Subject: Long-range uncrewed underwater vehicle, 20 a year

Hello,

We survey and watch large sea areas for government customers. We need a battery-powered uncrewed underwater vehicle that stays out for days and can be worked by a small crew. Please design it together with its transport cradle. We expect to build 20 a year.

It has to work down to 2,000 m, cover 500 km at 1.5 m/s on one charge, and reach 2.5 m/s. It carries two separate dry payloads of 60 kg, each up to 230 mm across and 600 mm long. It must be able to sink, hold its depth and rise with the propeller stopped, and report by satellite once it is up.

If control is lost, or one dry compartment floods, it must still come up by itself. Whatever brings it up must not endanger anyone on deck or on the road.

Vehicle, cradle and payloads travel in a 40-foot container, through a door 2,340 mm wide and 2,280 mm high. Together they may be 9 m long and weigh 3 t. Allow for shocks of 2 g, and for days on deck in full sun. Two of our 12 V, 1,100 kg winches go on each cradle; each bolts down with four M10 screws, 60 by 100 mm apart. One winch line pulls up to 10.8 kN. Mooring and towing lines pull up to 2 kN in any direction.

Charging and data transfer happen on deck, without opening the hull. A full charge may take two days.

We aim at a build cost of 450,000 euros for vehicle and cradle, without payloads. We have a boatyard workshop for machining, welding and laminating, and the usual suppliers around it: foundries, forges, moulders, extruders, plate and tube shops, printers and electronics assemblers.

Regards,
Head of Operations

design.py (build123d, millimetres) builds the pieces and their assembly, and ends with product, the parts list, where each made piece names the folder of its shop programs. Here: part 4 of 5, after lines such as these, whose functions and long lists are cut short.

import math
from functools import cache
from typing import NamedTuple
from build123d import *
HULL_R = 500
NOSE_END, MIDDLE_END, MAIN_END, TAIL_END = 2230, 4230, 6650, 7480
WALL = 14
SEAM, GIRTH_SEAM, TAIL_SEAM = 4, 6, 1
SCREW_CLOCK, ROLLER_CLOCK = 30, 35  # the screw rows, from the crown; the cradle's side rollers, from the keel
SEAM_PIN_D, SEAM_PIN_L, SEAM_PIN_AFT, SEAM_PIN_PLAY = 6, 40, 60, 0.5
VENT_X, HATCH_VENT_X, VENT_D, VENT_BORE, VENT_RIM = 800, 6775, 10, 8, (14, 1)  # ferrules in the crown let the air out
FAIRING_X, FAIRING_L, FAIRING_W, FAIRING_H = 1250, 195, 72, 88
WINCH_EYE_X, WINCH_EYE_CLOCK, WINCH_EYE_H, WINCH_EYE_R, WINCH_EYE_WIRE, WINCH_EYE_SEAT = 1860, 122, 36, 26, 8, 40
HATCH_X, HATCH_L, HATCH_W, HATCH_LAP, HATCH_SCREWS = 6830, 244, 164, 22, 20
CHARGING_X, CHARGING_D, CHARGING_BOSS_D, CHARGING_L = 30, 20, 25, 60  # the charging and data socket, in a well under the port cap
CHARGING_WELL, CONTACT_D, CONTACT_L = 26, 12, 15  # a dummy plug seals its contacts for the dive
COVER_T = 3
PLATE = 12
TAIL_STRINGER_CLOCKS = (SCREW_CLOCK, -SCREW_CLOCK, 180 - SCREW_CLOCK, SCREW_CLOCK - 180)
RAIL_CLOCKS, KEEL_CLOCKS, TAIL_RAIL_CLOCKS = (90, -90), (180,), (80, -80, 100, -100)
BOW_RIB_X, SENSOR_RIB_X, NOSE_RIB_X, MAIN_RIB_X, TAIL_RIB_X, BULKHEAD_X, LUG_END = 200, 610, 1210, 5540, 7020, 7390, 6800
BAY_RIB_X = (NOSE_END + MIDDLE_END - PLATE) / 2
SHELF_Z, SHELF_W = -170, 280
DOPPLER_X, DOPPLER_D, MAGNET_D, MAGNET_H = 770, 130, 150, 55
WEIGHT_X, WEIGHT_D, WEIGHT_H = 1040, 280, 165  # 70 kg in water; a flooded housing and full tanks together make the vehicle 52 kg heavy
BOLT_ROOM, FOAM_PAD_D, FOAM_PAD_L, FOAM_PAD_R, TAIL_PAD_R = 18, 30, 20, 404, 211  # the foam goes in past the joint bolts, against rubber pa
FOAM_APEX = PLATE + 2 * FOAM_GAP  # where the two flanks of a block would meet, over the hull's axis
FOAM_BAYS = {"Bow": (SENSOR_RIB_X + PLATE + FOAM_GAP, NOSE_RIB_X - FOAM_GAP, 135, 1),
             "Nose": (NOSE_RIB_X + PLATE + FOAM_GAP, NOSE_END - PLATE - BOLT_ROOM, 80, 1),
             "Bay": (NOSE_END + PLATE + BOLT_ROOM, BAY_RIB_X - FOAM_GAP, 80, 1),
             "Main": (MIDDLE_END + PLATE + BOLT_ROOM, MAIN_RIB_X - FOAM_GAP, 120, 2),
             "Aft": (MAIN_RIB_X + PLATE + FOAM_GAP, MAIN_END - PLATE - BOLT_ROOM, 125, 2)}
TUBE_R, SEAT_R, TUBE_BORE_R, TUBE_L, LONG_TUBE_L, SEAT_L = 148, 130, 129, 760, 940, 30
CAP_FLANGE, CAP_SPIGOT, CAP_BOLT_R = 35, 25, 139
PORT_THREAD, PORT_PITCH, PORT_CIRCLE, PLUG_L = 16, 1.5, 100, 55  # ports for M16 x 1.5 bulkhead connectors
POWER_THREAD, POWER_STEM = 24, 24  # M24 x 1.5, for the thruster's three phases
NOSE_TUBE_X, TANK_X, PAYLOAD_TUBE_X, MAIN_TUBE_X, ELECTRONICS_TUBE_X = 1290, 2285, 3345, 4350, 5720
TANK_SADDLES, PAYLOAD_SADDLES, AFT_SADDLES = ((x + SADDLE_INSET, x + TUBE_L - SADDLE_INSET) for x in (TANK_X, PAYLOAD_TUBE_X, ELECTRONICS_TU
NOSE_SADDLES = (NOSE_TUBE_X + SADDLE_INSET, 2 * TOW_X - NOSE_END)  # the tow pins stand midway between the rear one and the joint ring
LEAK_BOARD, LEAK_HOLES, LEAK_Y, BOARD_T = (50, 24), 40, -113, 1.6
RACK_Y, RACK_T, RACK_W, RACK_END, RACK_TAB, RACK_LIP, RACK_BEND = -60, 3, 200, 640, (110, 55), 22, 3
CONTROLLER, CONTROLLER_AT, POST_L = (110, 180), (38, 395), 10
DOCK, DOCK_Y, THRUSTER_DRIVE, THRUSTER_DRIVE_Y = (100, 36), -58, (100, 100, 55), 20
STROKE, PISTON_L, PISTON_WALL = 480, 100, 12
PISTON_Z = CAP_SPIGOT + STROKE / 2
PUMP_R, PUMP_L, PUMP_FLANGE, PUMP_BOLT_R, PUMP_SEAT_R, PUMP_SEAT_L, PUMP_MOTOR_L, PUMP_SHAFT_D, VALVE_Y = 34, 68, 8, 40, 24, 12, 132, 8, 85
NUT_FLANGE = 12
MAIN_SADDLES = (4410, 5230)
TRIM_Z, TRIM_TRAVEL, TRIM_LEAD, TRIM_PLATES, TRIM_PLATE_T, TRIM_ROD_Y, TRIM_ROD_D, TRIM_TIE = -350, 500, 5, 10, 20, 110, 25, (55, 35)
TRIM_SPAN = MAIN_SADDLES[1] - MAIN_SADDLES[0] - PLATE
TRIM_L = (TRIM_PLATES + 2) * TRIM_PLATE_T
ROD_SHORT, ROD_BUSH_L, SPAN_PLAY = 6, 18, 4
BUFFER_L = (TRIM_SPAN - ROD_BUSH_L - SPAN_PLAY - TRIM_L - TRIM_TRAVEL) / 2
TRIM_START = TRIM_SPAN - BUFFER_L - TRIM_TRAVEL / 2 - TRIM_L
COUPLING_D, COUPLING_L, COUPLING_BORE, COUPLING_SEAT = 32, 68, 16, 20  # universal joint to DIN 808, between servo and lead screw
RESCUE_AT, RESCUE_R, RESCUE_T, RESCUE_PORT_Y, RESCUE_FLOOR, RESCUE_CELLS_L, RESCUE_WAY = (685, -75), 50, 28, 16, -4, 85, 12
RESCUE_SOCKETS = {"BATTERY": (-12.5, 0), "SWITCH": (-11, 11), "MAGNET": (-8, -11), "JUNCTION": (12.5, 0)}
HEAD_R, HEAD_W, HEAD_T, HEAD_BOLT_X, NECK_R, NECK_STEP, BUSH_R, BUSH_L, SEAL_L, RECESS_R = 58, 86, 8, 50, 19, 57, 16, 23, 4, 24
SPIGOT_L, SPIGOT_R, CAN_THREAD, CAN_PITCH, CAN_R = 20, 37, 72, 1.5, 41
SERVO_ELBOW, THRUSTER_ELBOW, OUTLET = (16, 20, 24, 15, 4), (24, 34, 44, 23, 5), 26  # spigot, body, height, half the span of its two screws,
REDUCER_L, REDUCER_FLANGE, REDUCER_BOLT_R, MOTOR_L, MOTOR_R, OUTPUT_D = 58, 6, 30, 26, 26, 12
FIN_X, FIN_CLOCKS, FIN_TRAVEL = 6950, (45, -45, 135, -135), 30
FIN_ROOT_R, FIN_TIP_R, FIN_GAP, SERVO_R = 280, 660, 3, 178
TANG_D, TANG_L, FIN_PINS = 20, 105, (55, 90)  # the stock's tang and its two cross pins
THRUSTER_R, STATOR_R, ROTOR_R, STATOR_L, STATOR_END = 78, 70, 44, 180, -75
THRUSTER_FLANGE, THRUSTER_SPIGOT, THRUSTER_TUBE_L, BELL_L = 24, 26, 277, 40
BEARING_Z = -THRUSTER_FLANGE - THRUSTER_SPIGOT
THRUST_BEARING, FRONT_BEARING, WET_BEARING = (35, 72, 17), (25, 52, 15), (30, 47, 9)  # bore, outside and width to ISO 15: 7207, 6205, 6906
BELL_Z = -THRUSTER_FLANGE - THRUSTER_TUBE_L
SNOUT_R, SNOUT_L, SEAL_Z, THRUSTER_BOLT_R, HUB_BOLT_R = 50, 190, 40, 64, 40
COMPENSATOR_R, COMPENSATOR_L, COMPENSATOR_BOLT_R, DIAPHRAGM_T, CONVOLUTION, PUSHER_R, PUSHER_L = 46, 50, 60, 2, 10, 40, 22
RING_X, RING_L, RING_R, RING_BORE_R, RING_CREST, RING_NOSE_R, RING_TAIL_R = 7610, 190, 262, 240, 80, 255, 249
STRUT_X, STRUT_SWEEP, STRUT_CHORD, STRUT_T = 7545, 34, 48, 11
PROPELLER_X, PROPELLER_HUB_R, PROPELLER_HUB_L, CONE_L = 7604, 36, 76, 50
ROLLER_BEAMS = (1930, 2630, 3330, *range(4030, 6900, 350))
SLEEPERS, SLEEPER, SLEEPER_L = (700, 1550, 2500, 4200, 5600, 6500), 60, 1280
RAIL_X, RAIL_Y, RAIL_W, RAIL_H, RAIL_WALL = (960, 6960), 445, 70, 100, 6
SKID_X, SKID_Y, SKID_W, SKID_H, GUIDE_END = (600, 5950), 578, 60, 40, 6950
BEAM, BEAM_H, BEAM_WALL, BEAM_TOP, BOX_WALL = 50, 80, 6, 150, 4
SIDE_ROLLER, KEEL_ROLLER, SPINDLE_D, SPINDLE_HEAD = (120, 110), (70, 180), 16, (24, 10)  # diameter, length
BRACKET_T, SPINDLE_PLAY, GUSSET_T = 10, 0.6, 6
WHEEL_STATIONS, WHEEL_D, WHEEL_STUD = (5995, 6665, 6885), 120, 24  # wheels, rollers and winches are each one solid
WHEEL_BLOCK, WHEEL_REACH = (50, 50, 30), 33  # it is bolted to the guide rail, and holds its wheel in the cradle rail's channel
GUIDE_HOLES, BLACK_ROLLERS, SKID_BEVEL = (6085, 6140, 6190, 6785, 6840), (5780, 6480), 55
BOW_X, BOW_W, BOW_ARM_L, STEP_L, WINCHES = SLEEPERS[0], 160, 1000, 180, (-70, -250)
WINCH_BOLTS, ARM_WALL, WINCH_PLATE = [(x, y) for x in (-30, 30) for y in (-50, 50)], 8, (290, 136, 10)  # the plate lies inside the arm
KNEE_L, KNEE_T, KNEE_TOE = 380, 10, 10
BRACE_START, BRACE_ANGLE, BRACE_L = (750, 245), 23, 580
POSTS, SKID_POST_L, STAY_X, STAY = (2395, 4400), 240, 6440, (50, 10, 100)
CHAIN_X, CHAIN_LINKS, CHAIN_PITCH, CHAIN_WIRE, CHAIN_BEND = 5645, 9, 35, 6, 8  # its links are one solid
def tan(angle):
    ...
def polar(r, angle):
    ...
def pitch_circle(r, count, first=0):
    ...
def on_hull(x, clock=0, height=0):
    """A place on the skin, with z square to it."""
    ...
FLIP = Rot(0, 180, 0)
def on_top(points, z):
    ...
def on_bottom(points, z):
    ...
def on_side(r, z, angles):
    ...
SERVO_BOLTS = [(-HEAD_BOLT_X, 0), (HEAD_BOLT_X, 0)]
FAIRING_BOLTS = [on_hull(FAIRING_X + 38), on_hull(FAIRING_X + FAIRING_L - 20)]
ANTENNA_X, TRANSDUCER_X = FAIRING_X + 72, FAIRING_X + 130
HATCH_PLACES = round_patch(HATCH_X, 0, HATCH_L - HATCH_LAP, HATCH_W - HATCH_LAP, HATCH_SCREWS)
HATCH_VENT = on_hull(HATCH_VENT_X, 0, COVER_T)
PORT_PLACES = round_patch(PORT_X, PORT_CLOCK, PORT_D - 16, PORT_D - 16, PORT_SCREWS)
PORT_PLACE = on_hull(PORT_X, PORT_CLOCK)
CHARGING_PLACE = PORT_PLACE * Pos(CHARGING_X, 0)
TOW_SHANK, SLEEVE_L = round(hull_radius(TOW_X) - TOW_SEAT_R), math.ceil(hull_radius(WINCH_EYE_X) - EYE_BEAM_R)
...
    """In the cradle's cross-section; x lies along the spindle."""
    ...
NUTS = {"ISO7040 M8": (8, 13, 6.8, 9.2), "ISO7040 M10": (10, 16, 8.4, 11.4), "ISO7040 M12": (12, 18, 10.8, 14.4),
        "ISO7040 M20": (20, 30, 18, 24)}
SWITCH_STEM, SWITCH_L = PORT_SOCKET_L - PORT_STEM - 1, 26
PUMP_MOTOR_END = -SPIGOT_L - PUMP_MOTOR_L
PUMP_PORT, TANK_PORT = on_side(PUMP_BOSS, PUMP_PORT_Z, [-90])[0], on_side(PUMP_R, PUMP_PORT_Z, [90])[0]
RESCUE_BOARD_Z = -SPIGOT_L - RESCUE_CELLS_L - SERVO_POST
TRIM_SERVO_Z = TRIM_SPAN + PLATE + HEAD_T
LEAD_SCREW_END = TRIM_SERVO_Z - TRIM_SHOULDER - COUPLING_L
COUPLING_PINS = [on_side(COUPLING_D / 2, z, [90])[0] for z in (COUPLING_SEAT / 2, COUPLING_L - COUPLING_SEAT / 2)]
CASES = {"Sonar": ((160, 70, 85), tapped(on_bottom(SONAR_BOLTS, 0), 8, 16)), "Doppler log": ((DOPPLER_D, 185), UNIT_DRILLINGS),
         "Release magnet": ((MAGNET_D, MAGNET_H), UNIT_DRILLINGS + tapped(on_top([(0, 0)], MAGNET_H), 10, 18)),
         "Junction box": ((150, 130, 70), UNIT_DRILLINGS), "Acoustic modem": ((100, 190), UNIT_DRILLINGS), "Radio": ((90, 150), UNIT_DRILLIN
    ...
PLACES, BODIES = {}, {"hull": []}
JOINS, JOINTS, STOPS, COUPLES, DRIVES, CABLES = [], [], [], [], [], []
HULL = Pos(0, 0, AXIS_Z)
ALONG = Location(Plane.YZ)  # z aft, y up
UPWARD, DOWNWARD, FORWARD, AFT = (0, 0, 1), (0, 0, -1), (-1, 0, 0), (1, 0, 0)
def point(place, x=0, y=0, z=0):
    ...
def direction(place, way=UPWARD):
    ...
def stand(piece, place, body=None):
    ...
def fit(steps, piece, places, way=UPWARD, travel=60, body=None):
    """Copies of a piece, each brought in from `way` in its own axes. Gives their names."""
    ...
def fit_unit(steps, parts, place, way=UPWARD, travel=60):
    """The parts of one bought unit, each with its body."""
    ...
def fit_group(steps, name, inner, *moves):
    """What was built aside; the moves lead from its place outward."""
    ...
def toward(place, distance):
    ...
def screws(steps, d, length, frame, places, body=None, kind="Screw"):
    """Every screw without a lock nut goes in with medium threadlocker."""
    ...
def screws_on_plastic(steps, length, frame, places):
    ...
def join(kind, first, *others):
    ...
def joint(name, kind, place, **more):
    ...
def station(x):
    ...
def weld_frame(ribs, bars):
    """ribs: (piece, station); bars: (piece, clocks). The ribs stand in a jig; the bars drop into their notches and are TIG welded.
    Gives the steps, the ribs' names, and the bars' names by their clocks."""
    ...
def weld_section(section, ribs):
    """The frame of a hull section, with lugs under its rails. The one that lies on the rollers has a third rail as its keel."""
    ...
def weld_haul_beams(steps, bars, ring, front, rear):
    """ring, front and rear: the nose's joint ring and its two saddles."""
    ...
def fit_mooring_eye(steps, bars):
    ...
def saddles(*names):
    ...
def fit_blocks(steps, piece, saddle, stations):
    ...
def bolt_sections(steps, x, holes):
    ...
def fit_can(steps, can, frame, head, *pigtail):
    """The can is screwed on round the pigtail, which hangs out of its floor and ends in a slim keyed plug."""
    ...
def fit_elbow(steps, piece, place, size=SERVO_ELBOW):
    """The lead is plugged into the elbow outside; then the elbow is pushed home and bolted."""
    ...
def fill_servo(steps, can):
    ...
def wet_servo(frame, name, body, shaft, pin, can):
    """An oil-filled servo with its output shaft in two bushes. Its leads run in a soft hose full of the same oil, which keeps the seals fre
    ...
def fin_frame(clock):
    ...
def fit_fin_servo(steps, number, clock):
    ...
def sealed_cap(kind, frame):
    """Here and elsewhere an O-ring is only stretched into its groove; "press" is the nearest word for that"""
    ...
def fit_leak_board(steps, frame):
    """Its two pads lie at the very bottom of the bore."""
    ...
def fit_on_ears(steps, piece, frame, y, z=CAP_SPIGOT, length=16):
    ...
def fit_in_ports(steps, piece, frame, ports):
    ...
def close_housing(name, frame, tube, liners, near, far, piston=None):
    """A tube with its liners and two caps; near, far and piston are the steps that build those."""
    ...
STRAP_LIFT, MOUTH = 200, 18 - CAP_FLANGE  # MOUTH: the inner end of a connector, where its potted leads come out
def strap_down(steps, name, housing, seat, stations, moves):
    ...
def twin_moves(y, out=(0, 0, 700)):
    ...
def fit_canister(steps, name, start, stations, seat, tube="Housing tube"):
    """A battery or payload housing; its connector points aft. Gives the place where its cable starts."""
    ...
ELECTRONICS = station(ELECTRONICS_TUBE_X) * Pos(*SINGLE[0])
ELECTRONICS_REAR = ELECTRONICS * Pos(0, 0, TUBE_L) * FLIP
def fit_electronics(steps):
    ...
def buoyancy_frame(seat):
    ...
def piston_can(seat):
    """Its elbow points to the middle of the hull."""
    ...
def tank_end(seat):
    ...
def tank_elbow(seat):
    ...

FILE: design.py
def fit_buoyancy_unit(steps, side, seat):
    name, pump, frame, far_end = f"{side} piston", f"{side} pump", buoyancy_frame(seat), tank_end(seat)
    servo, inside = frame * Pos(0, 0, -CAP_FLANGE), frame * Pos(0, 0, CAP_SPIGOT)
    near, far, piston = sealed_cap("Drive cap", frame), sealed_cap("Tank cap", far_end), []
    cap, piped = near[0]["put"][0], []
    cap_union = fit(near, "Union", inside * Pos(*SEA_PORT), travel=20)
    fit_unit(piped, {"Pump case": None, "Pump shaft": pump}, inside)
    pump_union = fit(piped, "Union", inside * PUMP_PORT, travel=20)
    # Each union's nut swages a ferrule onto the pipe; the one on the cap is drawn up once the pump is bolted down
    join("crimp", fit(piped, "Pressure pipe", inside, (0, -1, 0), 20), pump_union, cap_union)
    fit_group(near, f"{pump} and pipe", piped, toward(inside, 90))
    screws(near, 5, 20, inside, on_top(PUMP_BOLTS, PUMP_FLANGE))
    motor = fit_unit(near, {"Pump stator": None, "Pump rotor": pump}, servo, DOWNWARD, 30)
    screws(near, 4, 14, servo, on_bottom(REDUCER_BOLTS, -SPIGOT_L - REDUCER_FLANGE))
    fit_can(near, "Piston can", piston_can(seat), cap, (0, 0, PUMP_MOTOR_END))
    fit_elbow(near, "Piston elbow", piston_can(seat) * can_outlet("Piston can"))
    fit_in_ports(near, "Sea valve", frame, [SEA_PORT])
    fit_in_ports(near, "Relief valve", frame, [RELIEF_PORT])
    crown = fit(piston, "Piston", frame * Pos(0, 0, PISTON_Z), body=name)
    for z, way in zip(PISTON_GROOVES, (DOWNWARD, UPWARD)):
        join("press", crown, fit(piston, "Cap O-ring", frame * Pos(0, 0, PISTON_Z + z + PISTON_GROOVE_W / 2), way, 50, name))
    piston.append({"put": [stand("Guide band", frame * Pos(0, 0, PISTON_Z + z + 0.1), name) for z in BAND_GROOVES], "in_place": "wound"})
    fit_leak_board(far, far_end)
    fit_on_ears(far, "Level sensor", far_end, 0)
    fit_in_ports(far, "Air valve", far_end, [AIR_PORT])
    fit_elbow(far, "Piston elbow", tank_elbow(seat))
    y = point(TANK_OUTLET)[1]
    wire(3, far_end, (0, y, 2 - CAP_FLANGE), (0, y, 40), (0, 20, 40))
    wire(2, far_end, (0, -20, 42), (0, LEAK_Y, 42), (0, LEAK_Y, CAP_SPIGOT + BOARD_T))
    housing = close_housing(name, frame, "Cylinder", [TANK_X + TUBE_L - x - PLATE / 2 for x in TANK_SADDLES], near, far, piston)
    strap_down(steps, f"{name} unit", housing, seat, TANK_SADDLES, twin_moves(seat[0], (-1200, 0, 0)))
    joint(name, "slide", frame * Pos(0, 0, PISTON_Z) * FLIP, range=[-STROKE / 2, STROKE / 2], holds_by="load")
    STOPS.append({"joint": name, "at": STROKE / 2, "between": [crown, cap]})
    joint(pump, "hinge", inside)
    DRIVES.append({"joint": pump, "by": motor, "rated": 1, "peak": 2, "speed": 21600})  # 0.25 cm3 x 20 MPa / 2 pi / 0.8 = 1 N m; 0.85 l a minute


TRIM = station(MAIN_SADDLES[0] + PLATE) * Pos(0, TRIM_Z)
TRIM_SERVO = TRIM * Pos(0, 0, TRIM_SERVO_Z) * FLIP
TRIM_CAN = TRIM_SERVO * Rot(0, 0, -90)


def fit_trim_mass(steps):
    name, turning, start, mass = "trim", "trim screw", TRIM_START, []
    stack = [fit(mass, "Trim plate" if 0 < k <= TRIM_PLATES else "Trim slider", TRIM * Pos(0, 0, start + k * TRIM_PLATE_T), body=name) for k in range(TRIM_PLATES + 2)]
    fit(mass, "Trim tie", [TRIM * place for place in on_top(TRIM_TIES, start + TRIM_L + 15)], travel=TRIM_L + 40, body=name)
    fit(mass, "Lock nut M12", [TRIM * place for place in on_bottom(TRIM_TIES, start) + on_top(TRIM_TIES, start + TRIM_L)], travel=20, body=name)
    screw, nut = stand("Lead screw", TRIM, turning), stand("Lead nut", TRIM * Pos(0, 0, start - NUT_FLANGE), name)
    mass.append({"put": [screw, nut], "from": list(FORWARD), "travel": TRIM_SPAN})
    screws(mass, 6, 30, TRIM, on_bottom(LEAD_NUT_BOLTS, start - NUT_FLANGE), name)
    forks = TRIM * Pos(0, 0, LEAD_SCREW_END)
    pins = [forks * place * Pos(0, 0, 1 - COUPLING_D) for place in COUPLING_PINS]
    coupling = fit(mass, "Universal joint", forks, travel=30, body=turning)
    join("press", fit(mass, "Drive pin", pins[0], body=turning), screw, coupling)
    rods = fit(mass, "Trim rod", [TRIM * place for place in on_top(TRIM_RODS, ROD_SHORT)], travel=TRIM_SPAN)
    for at, slider, way, z in ((-1, stack[0], DOWNWARD, ROD_BUSH_L + SPAN_PLAY), (1, stack[-1], UPWARD, TRIM_SPAN - BUFFER_L)):
        buffers = fit(mass, "Buffer", [TRIM * place for place in on_top(TRIM_RODS, z)], way)
        for rod, buffer in zip(rods, buffers):
            join("glue", rod, buffer)
        STOPS.append({"joint": name, "at": at * TRIM_TRAVEL / 2, "between": [slider, buffers[0]]})
    fit_group(steps, "trim carriage", mass, (0, 0, 1100))
    screws(steps, 8, 25, TRIM, on_top(TRIM_RODS, TRIM_SPAN + PLATE))
    for piece, (y, _), bolts in (*(("Rod bush", rod, ROD_BUSH_BOLTS) for rod in TRIM_RODS), ("End bush", (0, 0), SERVO_BOLTS)):
        place = TRIM * Pos(y, 0, -PLATE)
        steps.append({"put": [stand(piece, place)], "path": [[-60, 0, 0], [0, 0, 1000]]})
        screws_on_plastic(steps, 20, place, on_bottom(bolts, -BUSH_FLANGE))
    servo, shaft, motor = wet_servo(TRIM_SERVO, name, turning, "Trim shaft", ("Hub pin", -17.5), TRIM_CAN)
    fill_servo(servo, TRIM_CAN)
    fit_group(steps, "trim servo", servo, (TRIM_SHAFT_END, 0, 0), (0, 0, 1100))
    screws(steps, 6, 20, TRIM_SERVO, on_bottom(SERVO_BOLTS, 0))
    join("press", fit(steps, "Drive pin", pins[1], body=turning), shaft, coupling)
    joint(name, "slide", TRIM * Pos(0, 0, start + TRIM_L / 2), range=[-TRIM_TRAVEL / 2, TRIM_TRAVEL / 2])
    joint(turning, "hinge", TRIM_SERVO * Pos(0, 0, BUSH_L))
    COUPLES.append({"follows": turning, "drive": name, "ratio": 360 / TRIM_LEAD, "between": [screw, nut], "unit": True})
    DRIVES.append({"joint": name, "by": motor, "rated": 1000, "peak": 2500, "speed": 10})  # a lead angle of 4.2 degrees locks itself


# ---------------------------------------------------------------- thruster and stern
THRUSTER = station(BULKHEAD_X)
THRUSTER_BELL = THRUSTER * Pos(0, 0, BELL_Z)
THRUSTER_OUTLET = THRUSTER_BELL * BELL_PORTS[0]
# Three phases of 10 mm2 and the Hall sensors' lead, in a bundle
THRUSTER_LEADS = [(*spot, d, f"{colour} rubber") for spot, d, colour in zip(pitch_circle(3.6, 4, 90), (5, 5, 5, 3), ("red", "blue", "black", "grey"))]


def thruster():
    frame, body, steps, shaft, tube, bell = THRUSTER, "propeller", [], [], [], []
    at, ring_z = lambda z: frame * Pos(0, 0, z), THRUSTER_GROOVE[0] + THRUSTER_GROOVE[1] / 2
    snout = fit(steps, "Thruster snout", frame)
    join("press", snout, fit(steps, "Thruster O-ring", at(-THRUSTER_FLANGE - ring_z), DOWNWARD, 20))
    # The seal's seat grips by its rubber cup, and its running part by its rubber bellows; each is one solid
    join("press", snout, fit(steps, "Seal seat", at(SEAL_Z), DOWNWARD, 120))
    spindle = fit(shaft, "Propeller shaft", frame, body=body)
    fit(shaft, "Thrust retainer", at(BEARING_Z - RETAINER_T), travel=350)
    for k in (0, 1):
        fit_unit(shaft, {"Thrust bearing outer": None, "Thrust bearing inner": body}, at(BEARING_Z + k * THRUST_BEARING[2]), travel=350)
    fit(shaft, "Shaft locknut", at(THRUST_BORE_Z), travel=320, body=body)
    join("press", spindle, fit(shaft, "Face seal", at(LOCKNUT_END), travel=300, body=body))
    fit_group(steps, "thruster shaft", shaft, toward(frame, -350))
    screws(steps, 5, 16, frame, on_bottom(RETAINER_BOLTS, BEARING_Z - RETAINER_T))
    join("glue", spindle, fit_unit(steps, {"Wet bearing outer": None, "Wet bearing inner": body}, at(SNOUT_L - WET_BEARING[2]), travel=120)[1])
    rotor = fit(steps, "Thruster rotor", at(STATOR_END - STATOR_L), DOWNWARD, 230, body)
    join("glue", spindle, rotor)
    sleeve = fit(tube, "Thruster tube", THRUSTER_BELL)
    stator = fit(tube, "Thruster stator", at(STATOR_END - STATOR_L), DOWNWARD, 260)
    join("glue", sleeve, stator)
    fit_group(steps, "thruster stator", tube, toward(frame, -300))
    # The steel bearings have k5 seats, a few microns tight, drawn at their nominal size
    join("press", spindle, fit_unit(steps, {"Front bearing outer": None, "Front bearing inner": body}, at(SHAFT_START + 1), DOWNWARD, 40)[1])
    join("press", fit(bell, "Thruster bell", THRUSTER_BELL), fit(bell, "Thruster O-ring", at(BELL_Z + ring_z), travel=20))
    fit(bell, "Wave spring", at(BELL_Z + FLOAT_Z), travel=25)
    fit_group(steps, "thruster bell", bell, toward(frame, -40))
    screws(steps, 5, 16, THRUSTER_BELL, [place * Pos(0, 0, -0.3) for place in TUBE_SCREWS[0] + TUBE_SCREWS[1]], kind="Sunk screw")
    front = at(BELL_Z - BELL_L)
    for piece, z in (("Diaphragm", 0), ("Pusher", -DIAPHRAGM_T), ("Compensator spring", 6 - COMPENSATOR_L), ("Compensator cap", 0)):
        fit(steps, piece, front * Pos(0, 0, z), DOWNWARD)
    screws(steps, 5, 20, front, on_bottom(COMPENSATOR_BOLTS, -10))
    fit_elbow(steps, "Thruster elbow", THRUSTER_OUTLET, THRUSTER_ELBOW)
    fit(steps, "Oil plug", THRUSTER_BELL * BELL_PORTS[1], travel=25)
    way = OIL_WAYS[0][1]
    for x, y, d, finish in THRUSTER_LEADS:
        wire(d, THRUSTER_BELL, (x, THRUSTER_R - BELL_FLAT - 2, y - BELL_L / 2), (x, way + y, y - BELL_L / 2), (x, way + y, THRUSTER_SPIGOT + 2), (x, 53 + y, THRUSTER_SPIGOT + 9), finish=finish)
    joint(body, "hinge", at(BEARING_Z + THRUST_BEARING[2]))
    DRIVES.append({"joint": body, "by": [stator, rotor], "rated": 45, "peak": 60, "speed": 3600})
    return steps, spindle


def fit_stern(steps, spindle):
    duct, body, hub_frame = [], "propeller", station(PROPELLER_X)
    hub = fit(duct, "Stern hub", station(0))
    struts = fit(duct, "Strut", [HULL * Rot(clock, 0, 0) * Pos(STRUT_X, 0, STRUT_ROOT_R) * Rot(0, STRUT_SWEEP, 0) for clock in FIN_CLOCKS])
    join("weld", hub, *struts)
    join("weld", fit(duct, "Ring", station(RING_X), travel=200), *struts)
    fit_group(steps, "duct", duct, (400, 0, 0))
    screws(steps, 6, 25, station(0), on_top(HUB_BOLTS, HUB_SEAT))
    steps.append({"put": [stand("Key", THRUSTER * KEY_PLACE, body)], "path": [direction(THRUSTER * KEY_PLACE, (0, 0, 8)), [300, 0, 0]]})
    join("press", spindle, "Key-1")  # a P9 keyway, drawn at the key's width
    fit(steps, "Propeller", hub_frame, travel=250, body=body)
    fit(steps, "End cone", hub_frame * Pos(0, 0, PROPELLER_HUB_L), travel=150, body=body)
    screws(steps, 10, 55, hub_frame, on_top([(0, 0)], PROPELLER_HUB_L + 30), body)


# ---------------------------------------------------------------- nose sensors and shells
SHELF_TOP, SHELF_UNDER = SHELF_Z + PLATE / 2, SHELF_Z - PLATE / 2


RESCUE = HULL * Pos(*RESCUE_AT, SHELF_TOP + RESCUE_T) * FLIP
RESCUE_OUTLET = RESCUE * can_outlet("Piston can")


def fit_rescue_unit(steps):
    """It stands on the shelf, in the same dry can as a pump's motor. Its two ports look down through the shelf."""
    unit, frame, board = [], RESCUE, RESCUE_BOARD_Z - BOARD_T
    head = fit(unit, "Rescue head", frame)
    for piece, port in zip(("Connector", "Pressure switch"), on_top(RESCUE_PORTS, RESCUE_T)):
        fit(unit, piece, frame * port, travel=30)
    fit(unit, "Rescue battery", frame, DOWNWARD, 30)
    screws(unit, 4, 14, frame, on_bottom(REDUCER_BOLTS, -SPIGOT_L - REDUCER_FLANGE))
    fit(unit, "Rescue board", frame * Pos(0, 0, RESCUE_BOARD_Z) * FLIP, travel=10)
    screws(unit, 3, 6, frame, on_bottom(BOARD_POSTS, board))
    on_board = lambda name, z: (-RESCUE_SOCKETS[name][0], RESCUE_SOCKETS[name][1], board - z)
    for name, (_, y) in zip(("MAGNET", "SWITCH"), RESCUE_PORTS):
        way = math.copysign(2.5, y)
        wire(3, frame, (0, y, RESCUE_T - 18), (0, y, -11), (0, way, -11), (0, way, board - 22), on_board(name, 22), on_board(name, 0))
    wire(3, frame, (3.5, 0, -SPIGOT_L - RESCUE_CELLS_L + 2), (3.5, 0, board - 18), on_board("BATTERY", 18), on_board("BATTERY", 0))
    fit_can(unit, "Piston can", frame, head, (0, 0, board - 42), on_board("JUNCTION", 24), on_board("JUNCTION", 0))
    fit_elbow(unit, "Piston elbow", RESCUE_OUTLET)
    fit_group(steps, "rescue unit", unit, (0, 0, 650))
    screws(steps, 8, 25, frame, on_top(RESCUE_BOLTS, RESCUE_T + PLATE))


def fit_sensors(steps):
    fit(steps, "Sonar", station(BOW_RIB_X) * FLIP, travel=100)
    for place in on_top(SONAR_BOLTS, PLATE):
        steps.append({"put": [stand("Screw M8x25", station(BOW_RIB_X) * place)], "path": [[300, 0, 0], [0, 0, 700]]})
    for piece, spot, way in (("Junction box", JUNCTION_AT, Pos()), ("Acoustic modem", MODEM_AT, Pos()), ("Radio", RADIO_AT, Pos()),
                             ("Doppler log", (DOPPLER_X, 0), FLIP), ("Release magnet", (WEIGHT_X, 0), FLIP)):
        frame = HULL * Pos(*spot, SHELF_Z) * way * Pos(0, 0, PLATE / 2)
        fit(steps, piece, frame, travel=650)
        screws(steps, 8, 25, frame, on_bottom(UNIT_BOLTS, -PLATE))
    fit_rescue_unit(steps)
    frame = HULL * Pos(WEIGHT_X, 0, SHELF_UNDER - MAGNET_H)
    join("magnet", "Release magnet-1", fit(steps, "Drop weight", frame, DOWNWARD, 300))
    fit(steps, "Screw M10x100", frame * on_bottom([(0, 0)], -TRANSIT_SEAT)[0], travel=400)


def fit_foam(steps, rings):
    """rings: the two halves of each bolted joint, from the nose aft, and the main section's end ring."""
    clocks = (2 * SCREW_CLOCK, -2 * SCREW_CLOCK, 0)
    sectors = lambda bay: clocks[:2] if bay in ("Bow", "Aft") else clocks  # the fairing's leads and the mooring eye take the crown there
    faces = [(station(x) * way, "Bay", FOAM_PAD_R) for x in (NOSE_END, MIDDLE_END) for way in (FLIP, Pos())] + [(station(MAIN_END) * FLIP, "Aft", TAIL_PAD_R)]
    for ring, (face, bay, r) in zip(rings, faces):
        join("glue", ring, *fit(steps, "Foam pad", [face * Rot(0, 0, clock) * Pos(0, r, PLATE) for clock in sectors(bay)], travel=10))
    about_turn = Pos(NOSE_END + MIDDLE_END, 0, 0) * Rot(0, 0, 180)
    for k, (bay, way) in enumerate([*((bay, Pos()) for bay in FOAM_BAYS), ("Bay", about_turn)]):
        for clock in sectors(bay):
            frame, block, wedges = HULL * way * Rot(clock, 0, 0) * Pos(0, 0, FOAM_APEX), [], []
            for side in (1, -1) if FOAM_BAYS[bay][3] == 2 else (0,):  # two narrow wedges, bonded together, fill more of a tapering bay than one wide one
                place = frame * Rot(-side * foam_angle(bay), 0, 0)
                strips = [place * strip for strip in (strip_places(bay, [side], [-side]) if side else strip_places(bay, (1, -1), (1, -1)))]
                wedges.append(fit(block, f"{bay} foam", place, (0, side, 1 - abs(side)), 20))
                join("glue", wedges[-1], *fit(block, "Foam strip", strips, travel=10))
            join("glue", *wedges)
            fit_group(steps, f"foam block {k + 1}.{clocks.index(clock) + 1}", block, toward(frame, HULL_R))


def fit_shell(steps, section, half, stocks):
    """A half shell takes its fittings first, and is then screwed to the stringers."""
    frame, inner = HULL * Rot(180 * (half == "lower"), 0, 0), []
    shell = fit(inner, f"{section} {half} shell", frame)
    if half == "lower":
        join("press", shell, *fit(inner, "Seam pin", [frame * place * Pos(0, 0, (SEAM - SEAM_PIN_L) / 2) for place in seam_pins(section)], travel=25))
    if section == "Tail":
        clocks = FIN_CLOCKS[:2] if half == "upper" else FIN_CLOCKS[2:]
        for clock in clocks:
            stocks[clock] = fit_fin_servo(inner, FIN_CLOCKS.index(clock) + 1, clock)
        for clock in clocks:
            fill_servo(inner, fin_frame(clock) * Pos(0, 0, SERVO_R))
    match section, half:
        case "Nose", "upper":
            mast = []
            join("glue", shell, fit(inner, "Vent", frame * on_hull(VENT_X), travel=20))
            fairing = fit(mast, "Fairing", frame)
            join("press", fairing, *fit(mast, "Insert", [frame * place for place in FAIRING_INSERTS]))
            join("glue", fairing, fit(mast, "Antenna", frame * Pos(ANTENNA_X, 0, ANTENNA_Z), DOWNWARD, 90), fit(mast, "Camera", frame * CAMERA_PLACE * Pos(0, 0, -CAMERA[1])),
                 fit(mast, "Modem transducer", frame * Pos(TRANSDUCER_X, 0, TRANSDUCER_Z), travel=70))
            fit_group(inner, "fairing", mast, (0, 0, 60))
            screws_on_plastic(inner, 25, frame, [place * Pos(0, 0, -WALL - 0.1) * FLIP for place in FAIRING_BOLTS])
        case "Tail", "upper":
            port, well, key = frame * PORT_PLACE, frame * CHARGING_PLACE * Pos(0, 0, PORT_TOP - CHARGING_WELL), []
            join("glue", fit(inner, "Port bezel", port, travel=80), fit(inner, "Port socket", port * Pos(0, 0, PORT_TOP - PORT_SOCKET_L), travel=80),
                 socket := fit(inner, "Charging socket", well, travel=100))
            join("press", socket, fit(inner, "Dummy plug", well))
            fit(inner, "Tapping screw", [frame * place * Pos(0, 0, COVER_T) for place in PORT_PLACES], travel=20)
            fit(inner, "Arming switch", port * Pos(0, 0, PORT_TOP - PORT_SOCKET_L) * FLIP, travel=25)
            join("glue", fit(key, "Port cap disc", port * Pos(0, 0, PORT_TOP)), fit(key, "Arming magnet", port * Pos(0, 0, PORT_TOP - PORT_STEM), DOWNWARD))
            fit(key, "Port O-ring", port * Pos(0, 0, PORT_TOP + PORT_GROOVE[0] + PORT_GROOVE[1] / 2), DOWNWARD)
            fit_group(inner, "arming key", key, toward(port, PORT_STEM + 10))
    if len(inner) > 1:
        fit_group(steps, f"{section} {half} half", inner, toward(frame, HULL_R + 100))
    else:
        steps.append({**inner[0], "travel": HULL_R + 100})
    screws(steps, 6, 25, frame, [place * Pos(0, 0, -0.3) for place in shell_screws(section, half)], kind="Sunk screw")

def vehicle():
    steps, stocks = [], {}
    main, main_ribs, bars = weld_section("Main", [("Joint ring", MIDDLE_END), ("Main rib", MAIN_RIB_X), ("Main end ring", MAIN_END - PLATE),
                                                  *saddles("Main saddle front", "Main saddle rear", "Aft saddle front", "Aft saddle rear")])
    fit_mooring_eye(main, bars)
    fit_group(steps, "main frame", main, UPWARD)
    fit_blocks(steps, "Anode", "Aft saddle front", AFT_SADDLES[:1])
    fit_trim_mass(steps)
    canisters = lambda name, *where, **more: [fit_canister(steps, f"{name} {k}", *where, seat, **more) for k, seat in enumerate(TWINS, 1)]
    plugs = {"main": canisters("main battery", MAIN_TUBE_X, MAIN_SADDLES, tube="Long housing tube")}
    fit_electronics(steps)

    middle, bay_ribs, _ = weld_section("Middle", [*(("Joint ring", x) for x in (NOSE_END, BAY_RIB_X, MIDDLE_END - PLATE)), *(("Bay saddle", x) for x in TANK_SADDLES + PAYLOAD_SADDLES)])
    fit_group(steps, "middle frame", middle, (-100, 0, 0))
    bolt_sections(steps, MIDDLE_END, JOINT_HOLES)
    fit_blocks(steps, "Trim weight", "Bay saddle", TANK_SADDLES + PAYLOAD_SADDLES[1:])
    for side, seat in zip(("left", "right"), TWINS):
        fit_buoyancy_unit(steps, side, seat)
    nose, ribs, bars = weld_section("Nose", [*((name, RIBS[name][0]) for name in ("Bow rib", "Sensor rib", "Nose rib")), ("Joint ring", NOSE_END - PLATE),
                                             *saddles("Nose saddle front", "Nose saddle rear")])
    weld_haul_beams(nose, bars, *ribs[3:])
    shelf = []
    join("weld", fit(shelf, "Shelf", HULL * Pos(0, 0, SHELF_UNDER), DOWNWARD, 400), *ribs[1:3])
    fit_group(steps, "nose frame", nose[:1] + shelf + nose[1:], (-100, 0, 0))
    bolt_sections(steps, NOSE_END, NOSE_JOINT_HOLES)
    fit_sensors(steps)
    fit_blocks(steps, "Anode", "Nose saddle front", NOSE_SADDLES)
    plugs |= {"nose": canisters("nose battery", NOSE_TUBE_X, NOSE_SADDLES), "payload": canisters("payload", PAYLOAD_TUBE_X, PAYLOAD_SADDLES)}

    frame, *_ = weld_frame([(name, RIBS[name][0]) for name in ("Tail ring", "Tail rib", "Thruster bulkhead")],
                           [("Tail rail", TAIL_RAIL_CLOCKS), ("Tail stringer", TAIL_STRINGER_CLOCKS), ("Tail lug", TAIL_STRINGER_CLOCKS)])
    tail, (motor, spindle) = [], thruster()
    fit_group(tail, "tail frame", frame, UPWARD)
    fit_group(tail, "thruster", motor, (-1100, 0, 0))
    screws(tail, 8, 25, THRUSTER, on_top(THRUSTER_BOLTS, PLATE))
    fit_group(steps, "tail", tail, (100, 0, 0))
    bolt_sections(steps, MAIN_END, TAIL_JOINT_HOLES)

    # The tail's shells go on while the main section is still open. Their leads are handed forward through the hatch, and plugged into the rear cap from above.
    for half in ("lower", "upper"):
        fit_shell(steps, "Tail", half, stocks)
    fit_foam(steps, (ribs[3], bay_ribs[0], bay_ribs[2], main_ribs[0], main_ribs[2]))
    # The fairing's leads are plugged in while the upper nose shell hangs over its place, and their loops are then laid on the foam.
    for half in ("lower", "upper"):
        for section in ("Nose", "Middle", "Main"):
            fit_shell(steps, section, half, stocks)
    join("glue", fit(steps, "Hatch", HULL), fit(steps, "Vent", HULL * HATCH_VENT, travel=20))
    fit(steps, "Tapping screw", [HULL * place * Pos(0, 0, COVER_T) for place in HATCH_PLACES], travel=20)
    fit(steps, "Tow pin", [HULL * seat for seat in TOW_SEATS])
    fit(steps, "Eye sleeve", [HULL * seat for seat in WINCH_SEATS])
    fit(steps, "Eye bolt", [HULL * seat * Pos(0, 0, SLEEVE_L) for seat in WINCH_SEATS])
    fit_stern(steps, spindle)
    for number, clock in enumerate(FIN_CLOCKS, 1):
        root = fin_frame(clock) * Pos(0, 0, FIN_ROOT_R)
        fit(steps, "Fin", root, travel=TANG_L + 20, body=f"fin {number}")
        join("press", stocks[clock], *fit(steps, "Fin pin", [root * on_side(-15, z, [90])[0] for z in FIN_PINS], body=f"fin {number}"))
    lay_harness(plugs)
    return steps


# ---------------------------------------------------------------- cradle
def cradle():
    steps, rollers = [], []
    across = lambda x, z, length: Pos(x, length / 2, z) * Rot(90, 0, 0)
    lengthwise = lambda x, y, z: Pos(x, y, z) * ALONG
    sleepers = fit(steps, "Sleeper", [across(x, SLEEPER / 2, SLEEPER_L) for x in SLEEPERS], (0, 1, 0))
    under = lambda start, end: [name for name, x in zip(sleepers, SLEEPERS) if start < x < end]
    rails = []
    for side in (1, -1):
        rails.append(fit(steps, "Cradle rail", lengthwise(RAIL_X[0], side * RAIL_Y, SLEEPER + RAIL_H / 2) * Rot(0, 0, -90 * side), (-side, 0, 0), 120))
        join("weld", rails[-1], *under(*RAIL_X))
        skid = fit(steps, "Skid", lengthwise(SKID_X[0], side * SKID_Y, SLEEPER + SKID_H / 2), (0, 1, 0))
        join("weld", skid, *under(*SKID_X))
        join("weld", rails[-1], fit(steps, "Rail gusset", lengthwise(SLEEPERS[1], side * (RAIL_Y + RAIL_WALL), SLEEPER + RAIL_H / 2) * Rot(0, 90 - 90 * side, 0), travel=20))
        for x in POSTS:
            foot = Pos(x, side * (SKID_Y + (SKID_W + SLEEPER) / 2), SLEEPER)
            join("weld", fit(steps, "Skid post", foot), skid, fit(steps, "Post cap", foot * Pos(0, 0, SKID_POST_L)))
        guide = fit(steps, "Guide rail", lengthwise(SKID_X[1], side * SKID_Y, SLEEPER + SKID_H / 2), (0, 1, 0))
        join("weld", guide, skid, *under(SKID_X[1], GUIDE_END))
    bow = fit(steps, "Bow beam", across(BOW_X, SLEEPER + RAIL_H / 2, BARS["Bow beam"][3]), (0, 1, 0), 120)
    arm = lengthwise(BOW_ARM_X, 0, SLEEPER / 2)
    boom = fit(steps, "Bow arm", arm, DOWNWARD)
    join("weld", sleepers[0], bow, boom)
    join("weld", bow, boom)
    for side in (1, -1):
        knee = Pos(BOW_X - BOW_W / 2, side * (BOW_W / 2 - KNEE_T) + KNEE_T / 2, SLEEPER) * Rot(90, 0, 0)
        join("weld", fit(steps, "Bow knee", knee, (-1, 1, 0)), boom, bow)
    for side, rail in zip((1, -1), rails):
        join("weld", bow, fit(steps, "Bow step", Pos(0, side * (RAIL_Y + RAIL_W / 2 - STEP_L / 2)) * across(BOW_X - BOW_W, SLEEPER + RAIL_H / 2, STEP_L), (0, 1, 0), 120))
        gusset = Pos(0, 0, RAIL_TOP + GUSSET_T / 2) * Rot(90 - 90 * side, 0, 0) * Pos(0, 0, -GUSSET_T / 2)
        brace = Pos(BRACE_START[0], side * BRACE_START[1], RAIL_TOP + SKID_H / 2) * Rot(0, 0, side * BRACE_ANGLE) * ALONG
        for piece, place, way in (("Bow brace", brace, (0, 1, 0)), ("Bow gusset", gusset, (0, 0, side))):
            join("weld", fit(steps, piece, place, way), bow, rail)
    for x in ROLLER_BEAMS:
        beam = fit(steps, "Roller beam", across(x, BEAM_TOP - BEAM_H / 2, 2 * RAIL_Y), (0, 1, 0), 100)
        join("weld", beam, *rails)
        for kind, way, clock, (d, _) in (("Side", Pos(), ROLLER_CLOCK, SIDE_ROLLER), ("Side", FLIP, ROLLER_CLOCK, SIDE_ROLLER), ("Keel", Pos(), 0, KEEL_ROLLER)):
            frame = lengthwise(x, 0, 0) * way
            bracket = fit(steps, f"{kind} bracket", frame, (0, 1, 0))
            join("weld", beam, bracket)
            if kind == "Side":
                join("weld", bracket, fit(steps, "Bracket web", frame * Pos(0, 0, -BRACKET_T / 2)))
            roller = fit(rollers, "Black roller" if kind == "Side" and x in BLACK_ROLLERS else f"{kind} roller", frame * roller_place(clock, d) * Rot(0, 90, 0), (0, 1, 0))
            join("rests", roller, bracket)
            if NOSE_END < x < MIDDLE_END:
                join("rests", "Middle lower shell-1", roller)
    for side in (1, -1):
        beside_guide = lambda x, out, z: Pos(x, side * (SKID_Y + out), z) * Rot(0, 0, 90 - 90 * side)  # its y points outward
        bolt = lambda x, out: beside_guide(x, out, GUIDE_BOLT_Z) * Rot(-90, 0, 0)
        for x in WHEEL_STATIONS:
            wheel = []
            block = fit(wheel, "Wheel block", beside_guide(x, -(SKID_W + WHEEL_BLOCK[1]) / 2, SLEEPER + SKID_H - WHEEL_BLOCK[2]))
            join("rests", fit(wheel, "Guide wheel", beside_guide(x, -SKID_W / 2 - WHEEL_REACH, SLEEPER + SKID_H)), block)
            fit_group(rollers, f"wheel {len(PLACES['Guide wheel'])}", wheel, (RAIL_X[1] + WHEEL_D - x, 0, 0))
            fit(rollers, "Screw M8x80", bolt(x, SKID_W / 2), travel=85)
        fit(rollers, "Stay", beside_guide(STAY_X, (SKID_W + STAY[1]) / 2, 0), (0, 1, 0))
        fit(rollers, "Screw M8x90", bolt(STAY_X, SKID_W / 2 + STAY[1]), travel=95)
        rollers.append({"put": [stand("Lock nut M8", bolt(STAY_X, -SKID_W / 2) * FLIP)], "path": [[0, -22 * side, 0], [0, 0, 400]]})
    nut = NUTS["ISO7040 M8"][3]  # one under each end link holds the chain off the skid
    chain, bolts, slung = Pos(CHAIN_X, -SKID_Y - SKID_W / 2 - nut, SLEEPER + SKID_H / 2 - CHAIN_BOLTS[0].Y) * Rot(90, 0, 0), [(bolt.X, bolt.Y) for bolt in CHAIN_BOLTS], []
    fit(slung, "Chain", chain * Pos(0, 0, CHAIN_WIRE / 2))
    screws(slung, 8, 90, chain, on_top(bolts, CHAIN_WIRE))
    fit(slung, "Lock nut M8", [chain * place for place in on_bottom(bolts, 0)], travel=90)
    fit_group(rollers, "chain", slung, toward(chain, 90))
    fit(rollers, "Lock nut M8", [chain * place for place in on_bottom(bolts, -nut - SKID_W)], travel=20)
    fit(rollers, "Winch", [Pos(x, 0, SLEEPER) for x in WINCHES])
    for x, seat in zip(WINCHES, WINCH_SEATS):  # the winch lines keep the vehicle from rolling aft
        end = point(HULL * seat, -WINCH_EYE_R - WINCH_EYE_WIRE, 0, SLEEVE_L + WINCH_EYE_H)
        drum = (x, math.copysign(20, end[1]), SLEEPER + 92)
        wire(6, Pos(), drum, end)
    fit(rollers, "Winch plate", Pos(WINCH_MIDDLE, 0, SLEEPER - ARM_WALL - WINCH_PLATE[2]), FORWARD, WINCH_PLATE[0] + 30)
    fit(rollers, "Screw M10x40", [arm * place * Pos(0, 0, -ARM_WALL - WINCH_PLATE[2]) * FLIP for place in WINCH_PLACES], travel=85)
    return steps + rollers


# ---------------------------------------------------------------- harness
def wire(d, frame, *corners, finish="black rubber"):
    """A cable through corners given in a frame, which are rounded. Unless a pair or bundle is drawn, one sheath holds all its cores"""
    corners = [Vector(point(frame, *corner)) for corner in corners]
    ways = [(b - a).normalized() for a, b in zip(corners, corners[1:])]
    through = [(corners[0], ways[0])]
    for k, corner in enumerate(corners[1:-1]):
        room = min((corner - corners[k]).length / (1.05 + (k > 0)), (corners[k + 2] - corner).length / (1.05 + (k + 3 < len(corners))))
        cut = min(max(4 * d * tan(ways[k].get_angle(ways[k + 1]) / 2), 2 * d), room)
        through += [(corner - ways[k] * cut, ways[k]), (corner + ways[k + 1] * cut, ways[k + 1])]
    through.append((corners[-1], ways[-1]))
    CABLES.append({"d": d, "finish": finish, "through": [["hull", [round(v, 2) for v in at], [round(v, 3) for v in way]] for at, way in through]})


def plug_end(frame, port):
    return point(HULL.inverse() * frame, *port, -CAP_FLANGE - PLUG_L)


def outlet(place, size):
    """Where the cable leaves a right-angle plug, in the hull's axes."""
    return point(HULL.inverse() * place, OUTLET, 0, size[2] - size[1] / 2 - 1)


def side_port(side, k):
    """The front cap's ports of one side, counted from the top: nose pack, payload, main pack, tank, pump, and trim or nose."""
    return polar(PORT_CIRCLE, 90 - side * (15 + 30 * k))


def front_port(side, k):
    return plug_end(ELECTRONICS, side_port(side, k))


LANE_Z, LOW_LANE_Z, LANE_PITCH, FAN_X = 30, 8, 16, (5340, 5580)
LOOP_END = 1800  # the fairing's leads have a metre to spare, so that its shell can be lifted off
RED, HOSE, HOSE_D = "red rubber", "#c9a23c plastic", 16  # each oil-filled hose holds 45 cm3; its servo needs 8 at full depth
POLES = ((1, RED), (-1, "black rubber"))


def lay_harness(plugs):
    """The long cables run side by side between the housings and the foam, and fan out to the electronics housing."""
    def run(d, start, lane, z, port):
        wire(d, HULL, *start, (start[-1][0], lane * LANE_PITCH, z), (FAN_X[0], lane * LANE_PITCH, z), (FAN_X[1], *port[1:]), port)

    for k, ((y, z), valve_port) in enumerate(zip(TWINS, VALVE_PORTS)):
        side, valve_x = math.copysign(1, y), TANK_X + TUBE_L + CAP_FLANGE + 35
        nose, payload, main = (point(HULL.inverse() * plugs[name][k])[0] for name in ("nose", "payload", "main"))
        run(14, [(nose, y, z), (nose + 60, y, z)], side, LANE_Z, front_port(side, 0))
        run(8, [(payload, y, z), (payload + 60, y, z)], 2 * side, LANE_Z, front_port(side, 1))
        port = front_port(side, 2)
        wire(14, HULL, (main, y, z), (main + 50, y, z), (FAN_X[1], *port[1:]), port)
        start = outlet(tank_elbow((y, z)), SERVO_ELBOW)
        run(6, [start, (start[0], y / 2, start[2])], 3 * side, LOW_LANE_Z, front_port(side, 3))
        start = outlet(piston_can((y, z)) * can_outlet("Piston can"), SERVO_ELBOW)
        run(9, [start, (start[0], 2 * side * LANE_PITCH, start[2])], 2 * side, LOW_LANE_Z, front_port(side, 4))
        run(6, [(valve_x, y - side * 24, z - VALVE_Y), (valve_x, side * LANE_PITCH, z - VALVE_Y)], side, LOW_LANE_Z, plug_end(ELECTRONICS, valve_port))
    start, port = outlet(TRIM_CAN * can_outlet("Servo can"), SERVO_ELBOW), front_port(1, 5)
    wire(HOSE_D, HULL, start, (*start[:2], port[2]), (FAN_X[1], *port[1:]), port, finish=HOSE)

    (length, _, height), box_x, low = CASES["Junction box"][0], JUNCTION_AT[0], SHELF_TOP + 30
    front, rear, top, port = box_x - length / 2, box_x + length / 2, SHELF_TOP + height, front_port(-1, 5)
    wire(12, HULL, (rear, 20, low + 20), (WEIGHT_X, 20, low + 30), (NOSE_RIB_X - 40, 0, LANE_Z), (FAN_X[0] - 60, 0, LANE_Z), (FAN_X[0] + 80, *port[1:]), port)
    wire(7, HULL, (BOW_RIB_X, 0, 0), (SENSOR_RIB_X - 150, 0, 0), (SENSOR_RIB_X + 80, 0, top - 12), (front, 0, top - 12))
    wire(7, HULL, (DOPPLER_X, 0, SHELF_UNDER), (DOPPLER_X, 0, low), (front, 0, low))
    wire(5, HULL, (WEIGHT_X, 0, SHELF_UNDER), (WEIGHT_X, 0, low), (rear, 0, low))
    for piece, (x, y) in (("Acoustic modem", MODEM_AT), ("Radio", RADIO_AT)):
        wire(6, HULL, (x - CASES[piece][0][0] / 2, y, low), (WEIGHT_X + 5, y, low), (rear + 30, y / 2, low), (rear, y / 2, low))
    start, (x, y, z) = outlet(RESCUE_OUTLET, SERVO_ELBOW), point(HULL.inverse() * RESCUE, *RESCUE_PORTS[0], RESCUE_T + PLUG_L)
    wire(6, HULL, start, (start[0] + 40, *start[1:]), (front + 30, -45, start[2]), (front + 30, -45, top))
    coil = (WEIGHT_X + polar(MAGNET_D / 2, 210)[0], polar(MAGNET_D / 2, 210)[1], SHELF_UNDER - MAGNET_H / 2)
    wire(5, HULL, (x, y, z), (x, y, z - 35), (DOPPLER_X, y, z - 35), (front + 40, y, coil[2]), coil)

    def loop(x, side, lane):
        """From the fairing aft over the nose's foam, round, and forward through the nose rib."""
        over_foam = lambda x: polar(foam_reach(x, SCREW_CLOCK), SCREW_CLOCK)[0] + FOAM_APEX + 8
        out, back = (LOOP_END + lane, side * lane), (LOOP_END + lane, -side * lane)
        return [(x, side * 4, over_foam(x)), (x + 100, side * lane, over_foam(x + 100)), (*out, over_foam(out[0])), (*back, over_foam(out[0])),
                (TRANSDUCER_X, back[1], over_foam(TRANSDUCER_X) + 12), (FAIRING_X, -side * lane / 5, ANTENNA_WAY), (RADIO_AT[0], -side * lane / 5, ANTENNA_WAY)]

    camera_z, modem_top, radio_top = point(CAMERA_PLACE)[2], *(SHELF_TOP + CASES[piece][0][1] for piece in ("Acoustic modem", "Radio"))
    wire(3, HULL, (FAIRING_X + CAMERA[1], 0, camera_z), (ANTENNA_X - 5, 0, camera_z), *loop(ANTENNA_X - 5, 1, 15), (box_x, -20, 100), (box_x, -20, top))
    wire(5, HULL, (ANTENNA_X, -4, ANTENNA_Z), *loop(ANTENNA_X, -1, 30), (*RADIO_AT, 100), (*RADIO_AT, radio_top))
    wire(5, HULL, (TRANSDUCER_X, 4, TRANSDUCER_Z), *loop(TRANSDUCER_X, 1, 45), (*MODEM_AT, 100), (*MODEM_AT, modem_top))

    ports = [plug_end(ELECTRONICS_REAR, port) for port in REAR_PORTS]
    end = outlet(THRUSTER_OUTLET, THRUSTER_ELBOW)
    wire(18, HULL, ports[0], (MAIN_END + 10, *ports[0][1:]), (HATCH_X, *end[1:]), end)
    for clock, port in zip(FIN_CLOCKS, ports[1:]):
        end = outlet(fin_frame(clock) * Pos(0, 0, SERVO_R) * can_outlet("Servo can"), SERVO_ELBOW)
        wire(HOSE_D, HULL, port, (MAIN_END - 30, *port[1:]), (FIN_X - 100, *end[1:]), end, finish=HOSE)
    switch = [point(PORT_PLACE, z=PORT_TOP - depth) for depth in (PORT_SOCKET_L + SWITCH_L, PORT_SOCKET_L + SWITCH_L + 40)]
    wire(5, HULL, *switch, (MAIN_END + 40, *ports[5][1:]), ports[5])
    socket = [point(CHARGING_PLACE, z=PORT_TOP - CHARGING_WELL - depth) for depth in (CHARGING_L, CHARGING_L + 60)]
    wire(12, HULL, *socket, (MAIN_END + 20, *ports[8][1:]), ports[8])


def wire_rack():
    """Inside the electronics housing; y is the height over its axis. Each lead comes down on its terminal or socket."""
    board_y, dock_z = RACK_Y + POST_L - RACK_T + BOARD_T, RACK_END + DISC_T + DOCK_SOCKET_L / 2 - 2

    def down(x, y, z, height):
        return [(x, height, z), (x, y, z)]

    def unit(piece, across, along, height, k=0):
        spots, size, _ = RACK_UNITS[piece]
        return down(spots[k][0] + across, RACK_Y + size[2], spots[k][1] + along, height)

    def socket(name, height):
        x, y = CONTROLLER_SOCKETS[name]
        return down(CONTROLLER_AT[0] + x, board_y, CONTROLLER_AT[1] - y, height)

    def dock(x, height=78):
        return [(x, height, RACK_END - 160), *down(x, DOCK_Y + DOCK[1] / 2, dock_z, height)]

    def port(u, v, shift=0):
        """Leads from the lower ports climb past the rack's neck."""
        side = math.copysign(1, u)
        climb = [(u, v + shift, 45), *[(side * 80, shift - 62, 56)] * (abs(u) < 60), (side * 90, 34 + shift, 80)]
        return [(u, v + shift, 80)] * (v > 20) + climb[::-1] * (v <= 20) + [(u, v + shift, MOUTH)]

    def lead(d, start, end, finish="black rubber"):
        wire(d, ELECTRONICS, *start[::-1], *end, finish=finish)

    def pair(d, start, end, gap=0.2):
        """A red and a black lead, side by side."""
        for side, finish in POLES:
            lead(d, *([(x + side * (d + gap) / 2, y, z) for x, y, z in corners] for corners in (start, end)), finish)

    for n, (side, valve) in enumerate(zip((-1, 1), VALVE_PORTS), 1):
        for pack, k in ((n, 0), (n + 2, 2)):
            pair(5, port(*side_port(side, k)), unit("Bus block", 20 * pack - 50, -45, 34 + 7 * pack))
            lead(3, port(*side_port(side, k), 4.5), socket(f"PACK {pack}", 66 + 4 * pack))
        for name, spot, height in (("PAYLOAD", side_port(side, 1), 54), ("TANK", side_port(side, 3), 46), ("VALVE", valve, 38)):
            lead(3, port(*spot), socket(f"{name} {n}", height))
        lead(4, port(*side_port(side, 1), 4), unit("Computer", 8 * side, -50, 60))
        pair(3, port(*side_port(side, 4)), unit("Bus block", 30 * side, -20, 30))
        lead(3, port(*side_port(side, 4), 4), socket(f"PUMP {n}", 34))
    lead(4, port(*side_port(-1, 5)), socket("NOSE", 42))
    lead(4, port(*side_port(-1, 5), 4.5), unit("Computer", 0, -35, 68))
    pair(3, port(*side_port(1, 5)), unit("Fuse block", 20, -18, 26))
    lead(3, port(*side_port(1, 5), 4), socket("TRIM", 42))

    drives, charge, converter = (lambda *at, piece=piece, k=k: unit(piece, *at, k) for piece, k in (("Contactor", 0), ("Charge contactor", 0), ("Contactor", 1)))
    for contactor, d, x, name in ((drives, 8, -15, "DRIVES"), (charge, 5, 15, "CHARGE"), (converter, 5, 30, "CONVERTER")):
        lead(d, contactor(-15, 10, 38), unit("Bus block", x, 0, 38), RED)
        lead(2, contactor(0, -22, 22), socket(f"COIL {name}", 22))
    lead(8, drives(15, 10, 48), unit("Bus block", 0, 15, 48), RED)
    lead(5, converter(15, 10, 28), unit("Converter", 20, -40, 28), RED)
    lead(5, unit("Bus block", 30, 20, 22), unit("Converter", -20, -40, 22))
    pair(7, unit("Bus block", -20, 42, 60), dock(-36))
    lead(5, charge(15, 10, 86), dock(-17, 86), RED)
    lead(5, charge(-15, 25, 60), unit("Bus block", 15, 42, 60))
    lead(5, charge(15, 25, 78), dock(-9))
    lead(3, [(*SWITCH_PORT, 80), (*SWITCH_PORT, MOUTH)], socket("DIVED", 30))
    pair(6, unit("Converter", -20, 40, 16), unit("Fuse block", 0, -5, 16))
    pair(3.5, unit("Fuse block", 20, 18, 28), socket("INLET", 28), 1.5)
    lead(8, unit("Fuse block", -15, 18, 66), dock(5))
    pair(2, unit("Emergency battery", 15, 0, 24), socket("RESERVE", 24), 1)
    lead(4, unit("Computer", 12, -20, 50), socket("COMPUTER", 50))
    lead(4, unit("Navigator", 20, -45, 70), socket("NAVIGATOR", 70))
    lead(4, unit("Navigator", 40, 20, 70), unit("Computer", 0, 20, 70))
    lead(4, unit("Computer", -10, 40, 60), dock(38, 60)[1:])
    lead(6, socket("STERN", 92), dock(22, 92)[1:])


def wire_rear_cap():
    """All its leads end on the dock plug or the thruster drive, and are made up before the cap goes on."""
    frame, plug_top, drive_top = ELECTRONICS_REAR, DOCK_Y + DOCK[1] / 2, THRUSTER_DRIVE_Y + THRUSTER_DRIVE[1] / 2
    u, v = REAR_PORTS[0]
    for x, y, d, finish in THRUSTER_LEADS:
        wire(d, frame, (u + x, v + y, POWER_STEM - CAP_FLANGE), (u + x, v + y, 58 + y), (x, drive_top, 58 + y), finish=finish)
    for d, x, finish in ((7, 20, RED), (7, -20, "black rubber"), (3, 0, "grey rubber")):  # 48 V, and CAN with the enable line
        wire(d, frame, (x, plug_top, 50), (x, drive_top - THRUSTER_DRIVE[1], 50), finish=finish)
    for k, (u, v) in enumerate(REAR_PORTS[1:5]):
        side, y, z = math.copysign(1, u), DOCK_Y + 10 - 10 * (k < 2), 50 + 12 * (k < 2)
        wire(5, frame, (u, v, MOUTH), (u, v, z), (side * 78, y, z), (side * DOCK[0] / 2, y, z))
    for u, v in REAR_PORTS[5:7]:
        wire(3, frame, (u, v, MOUTH), (u, v, 44), (math.copysign(DOCK[0] / 2, u), v, 44))
    u, v = REAR_PORTS[8]
    wire(8, frame, (u, v, MOUTH), (u, v, 56), (DOCK[0] / 2, DOCK_Y + 6, 56))
    wire(2, frame, (0, LEAK_Y, CAP_SPIGOT + BOARD_T), (0, LEAK_Y, 42), (0, plug_top - DOCK[1], 42))


def copies(piece, shape):
    return [place * shape for place in PLACES[piece]]


# ================================================================ materials
ALUMINIUM, MARINE_PLATE, STAINLESS, ACETAL, NYLON = "aluminium 6061-T6", "aluminium 5052-H32", "stainless steel 316", "acetal (POM)", "PA12"
CASTING, MILD_STEEL, EPDM = "aluminium A356", "mild steel S235", "rubber EPDM"
BLACK, PAINTED, ANODISED, BARE, BRIGHT, WHITE = "#2b2c31 plastic", "#2b2c31 paint", "grey anodised aluminium", "aluminium", "stainless steel", "white plastic"


def made(folder, material, finish, **more):
    return {"folder": folder, "material": material, "finish": finish, **more}


def bought(what, material=STAINLESS, finish=BRIGHT, **more):
    return {"bought": what, "material": material, "finish": finish, **more}


def thread(male, d, pitch, start, end):
    return [{"male": male, "d": d, "pitch": pitch, "from": [0, 0, start], "to": [0, 0, end]}]


def threads_of(drillings):
    return [{"male": False, "d": hole.d, "pitch": hole.pitch, "from": point(hole.place), "to": point(hole.place, z=-hole.thread)} for hole in drillings if hole.thread]


if __name__ == "__main__":
    ORDER = []
    fit_group(ORDER, "cradle", cradle(), UPWARD)
    fit_group(ORDER, "vehicle", vehicle(), (0, 0, 700))
    assembly = Compound(children=[
        *copies("Nose upper shell", make_shell("Nose", "upper")),  # Nose upper shell
        *copies("Nose lower shell", make_shell("Nose", "lower")),  # Nose lower shell
        *copies("Middle upper shell", make_shell("Middle", "upper")),  # Middle upper shell
        *copies("Middle lower shell", make_shell("Middle", "lower")),  # Middle lower shell
        *copies("Main upper shell", make_shell("Main", "upper")),  # Main upper shell
        *copies("Main lower shell", make_shell("Main", "lower")),  # Main lower shell
        *copies("Tail upper shell", make_shell("Tail", "upper")),  # Tail upper shell
        *copies("Tail lower shell", make_shell("Tail", "lower")),  # Tail lower shell
        *copies("Fairing", make_fairing()),  # Fairing
        *copies("Hatch", make_hatch()),  # Hatch
        *copies("Vent", make_vent()),  # Vent
        *copies("Port bezel", make_port_bezel()),  # Port bezel
        *copies("Port socket", make_port_socket()),  # Port socket
        *copies("Port cap disc", make_port_cap_disc()),  # Port cap disc
        *copies("Eye", make_eye()),  # Eye
        *copies("Eye plate", make_eye_plate()),  # Eye plate
        *copies("Eye foot", make_eye_foot()),  # Eye foot
        *copies("Tow pin", make_tow_pin()),  # Tow pin
        *copies("Eye sleeve", make_eye_sleeve()),  # Eye sleeve
        *copies("Fin", make_fin()),  # Fin
        *copies("Fin stub", make_stub()),  # Fin stub
        *copies("Servo seat", make_servo_seat()),  # Servo seat
        *copies("Stern hub", make_stern_hub()),  # Stern hub
        *copies("Strut", make_strut()),  # Strut
        *copies("Ring", make_ring()),  # Ring
        *copies("Propeller", make_propeller()),  # Propeller
        *copies("End cone", make_end_cone()),  # End cone
        *copies("Nose stringer", make_stringer("Nose stringer")),  # Nose stringer
        *copies("Middle stringer", make_stringer("Middle stringer")),  # Middle stringer
        *copies("Main stringer", make_stringer("Main stringer")),  # Main stringer
        *copies("Tail stringer", make_stringer("Tail stringer")),  # Tail stringer
        *copies("Tail lug", make_stringer("Tail lug")),  # Tail lug
        *copies("Nose rail", make_stringer("Nose rail")),  # Nose rail
        *copies("Middle rail", make_stringer("Middle rail")),  # Middle rail
        *copies("Main rail", make_stringer("Main rail")),  # Main rail
        *copies("Tail rail", make_stringer("Tail rail")),  # Tail rail
        *copies("Bow rib", make_rib("Bow rib")),  # Bow rib
        *copies("Sensor rib", make_rib("Sensor rib")),  # Sensor rib
        *copies("Nose rib", make_rib("Nose rib")),  # Nose rib
        *copies("Joint ring", make_rib("Joint ring")),  # Joint ring
        *copies("Main rib", make_rib("Main rib")),  # Main rib
        *copies("Main end ring", make_rib("Main end ring")),  # Main end ring
        *copies("Tail rib", make_rib("Tail rib")),  # Tail rib
        *copies("Thruster bulkhead", make_rib("Thruster bulkhead")),  # Thruster bulkhead
        *copies("Tail ring", make_rib("Tail ring")),  # Tail ring
        *copies("Nose saddle front", make_saddle("Nose saddle front")),  # Nose saddle front

        *copies("Nose saddle rear", make_saddle("Nose saddle rear")),  # Nose saddle rear
        *copies("Bay saddle", make_saddle("Bay saddle")),  # Bay saddle
        *copies("Main saddle front", make_saddle("Main saddle front")),  # Main saddle front
        *copies("Main saddle rear", make_saddle("Main saddle rear")),  # Main saddle rear
        *copies("Aft saddle front", make_saddle("Aft saddle front")),  # Aft saddle front
        *copies("Aft saddle rear", make_saddle("Aft saddle rear")),  # Aft saddle rear
        *copies("Nose diagonal", make_diagonal("Nose diagonal")),  # Nose diagonal
        *copies("Tow diagonal", make_diagonal("Tow diagonal")),  # Tow diagonal
        *copies("Tank diagonal", make_diagonal("Tank diagonal")),  # Tank diagonal
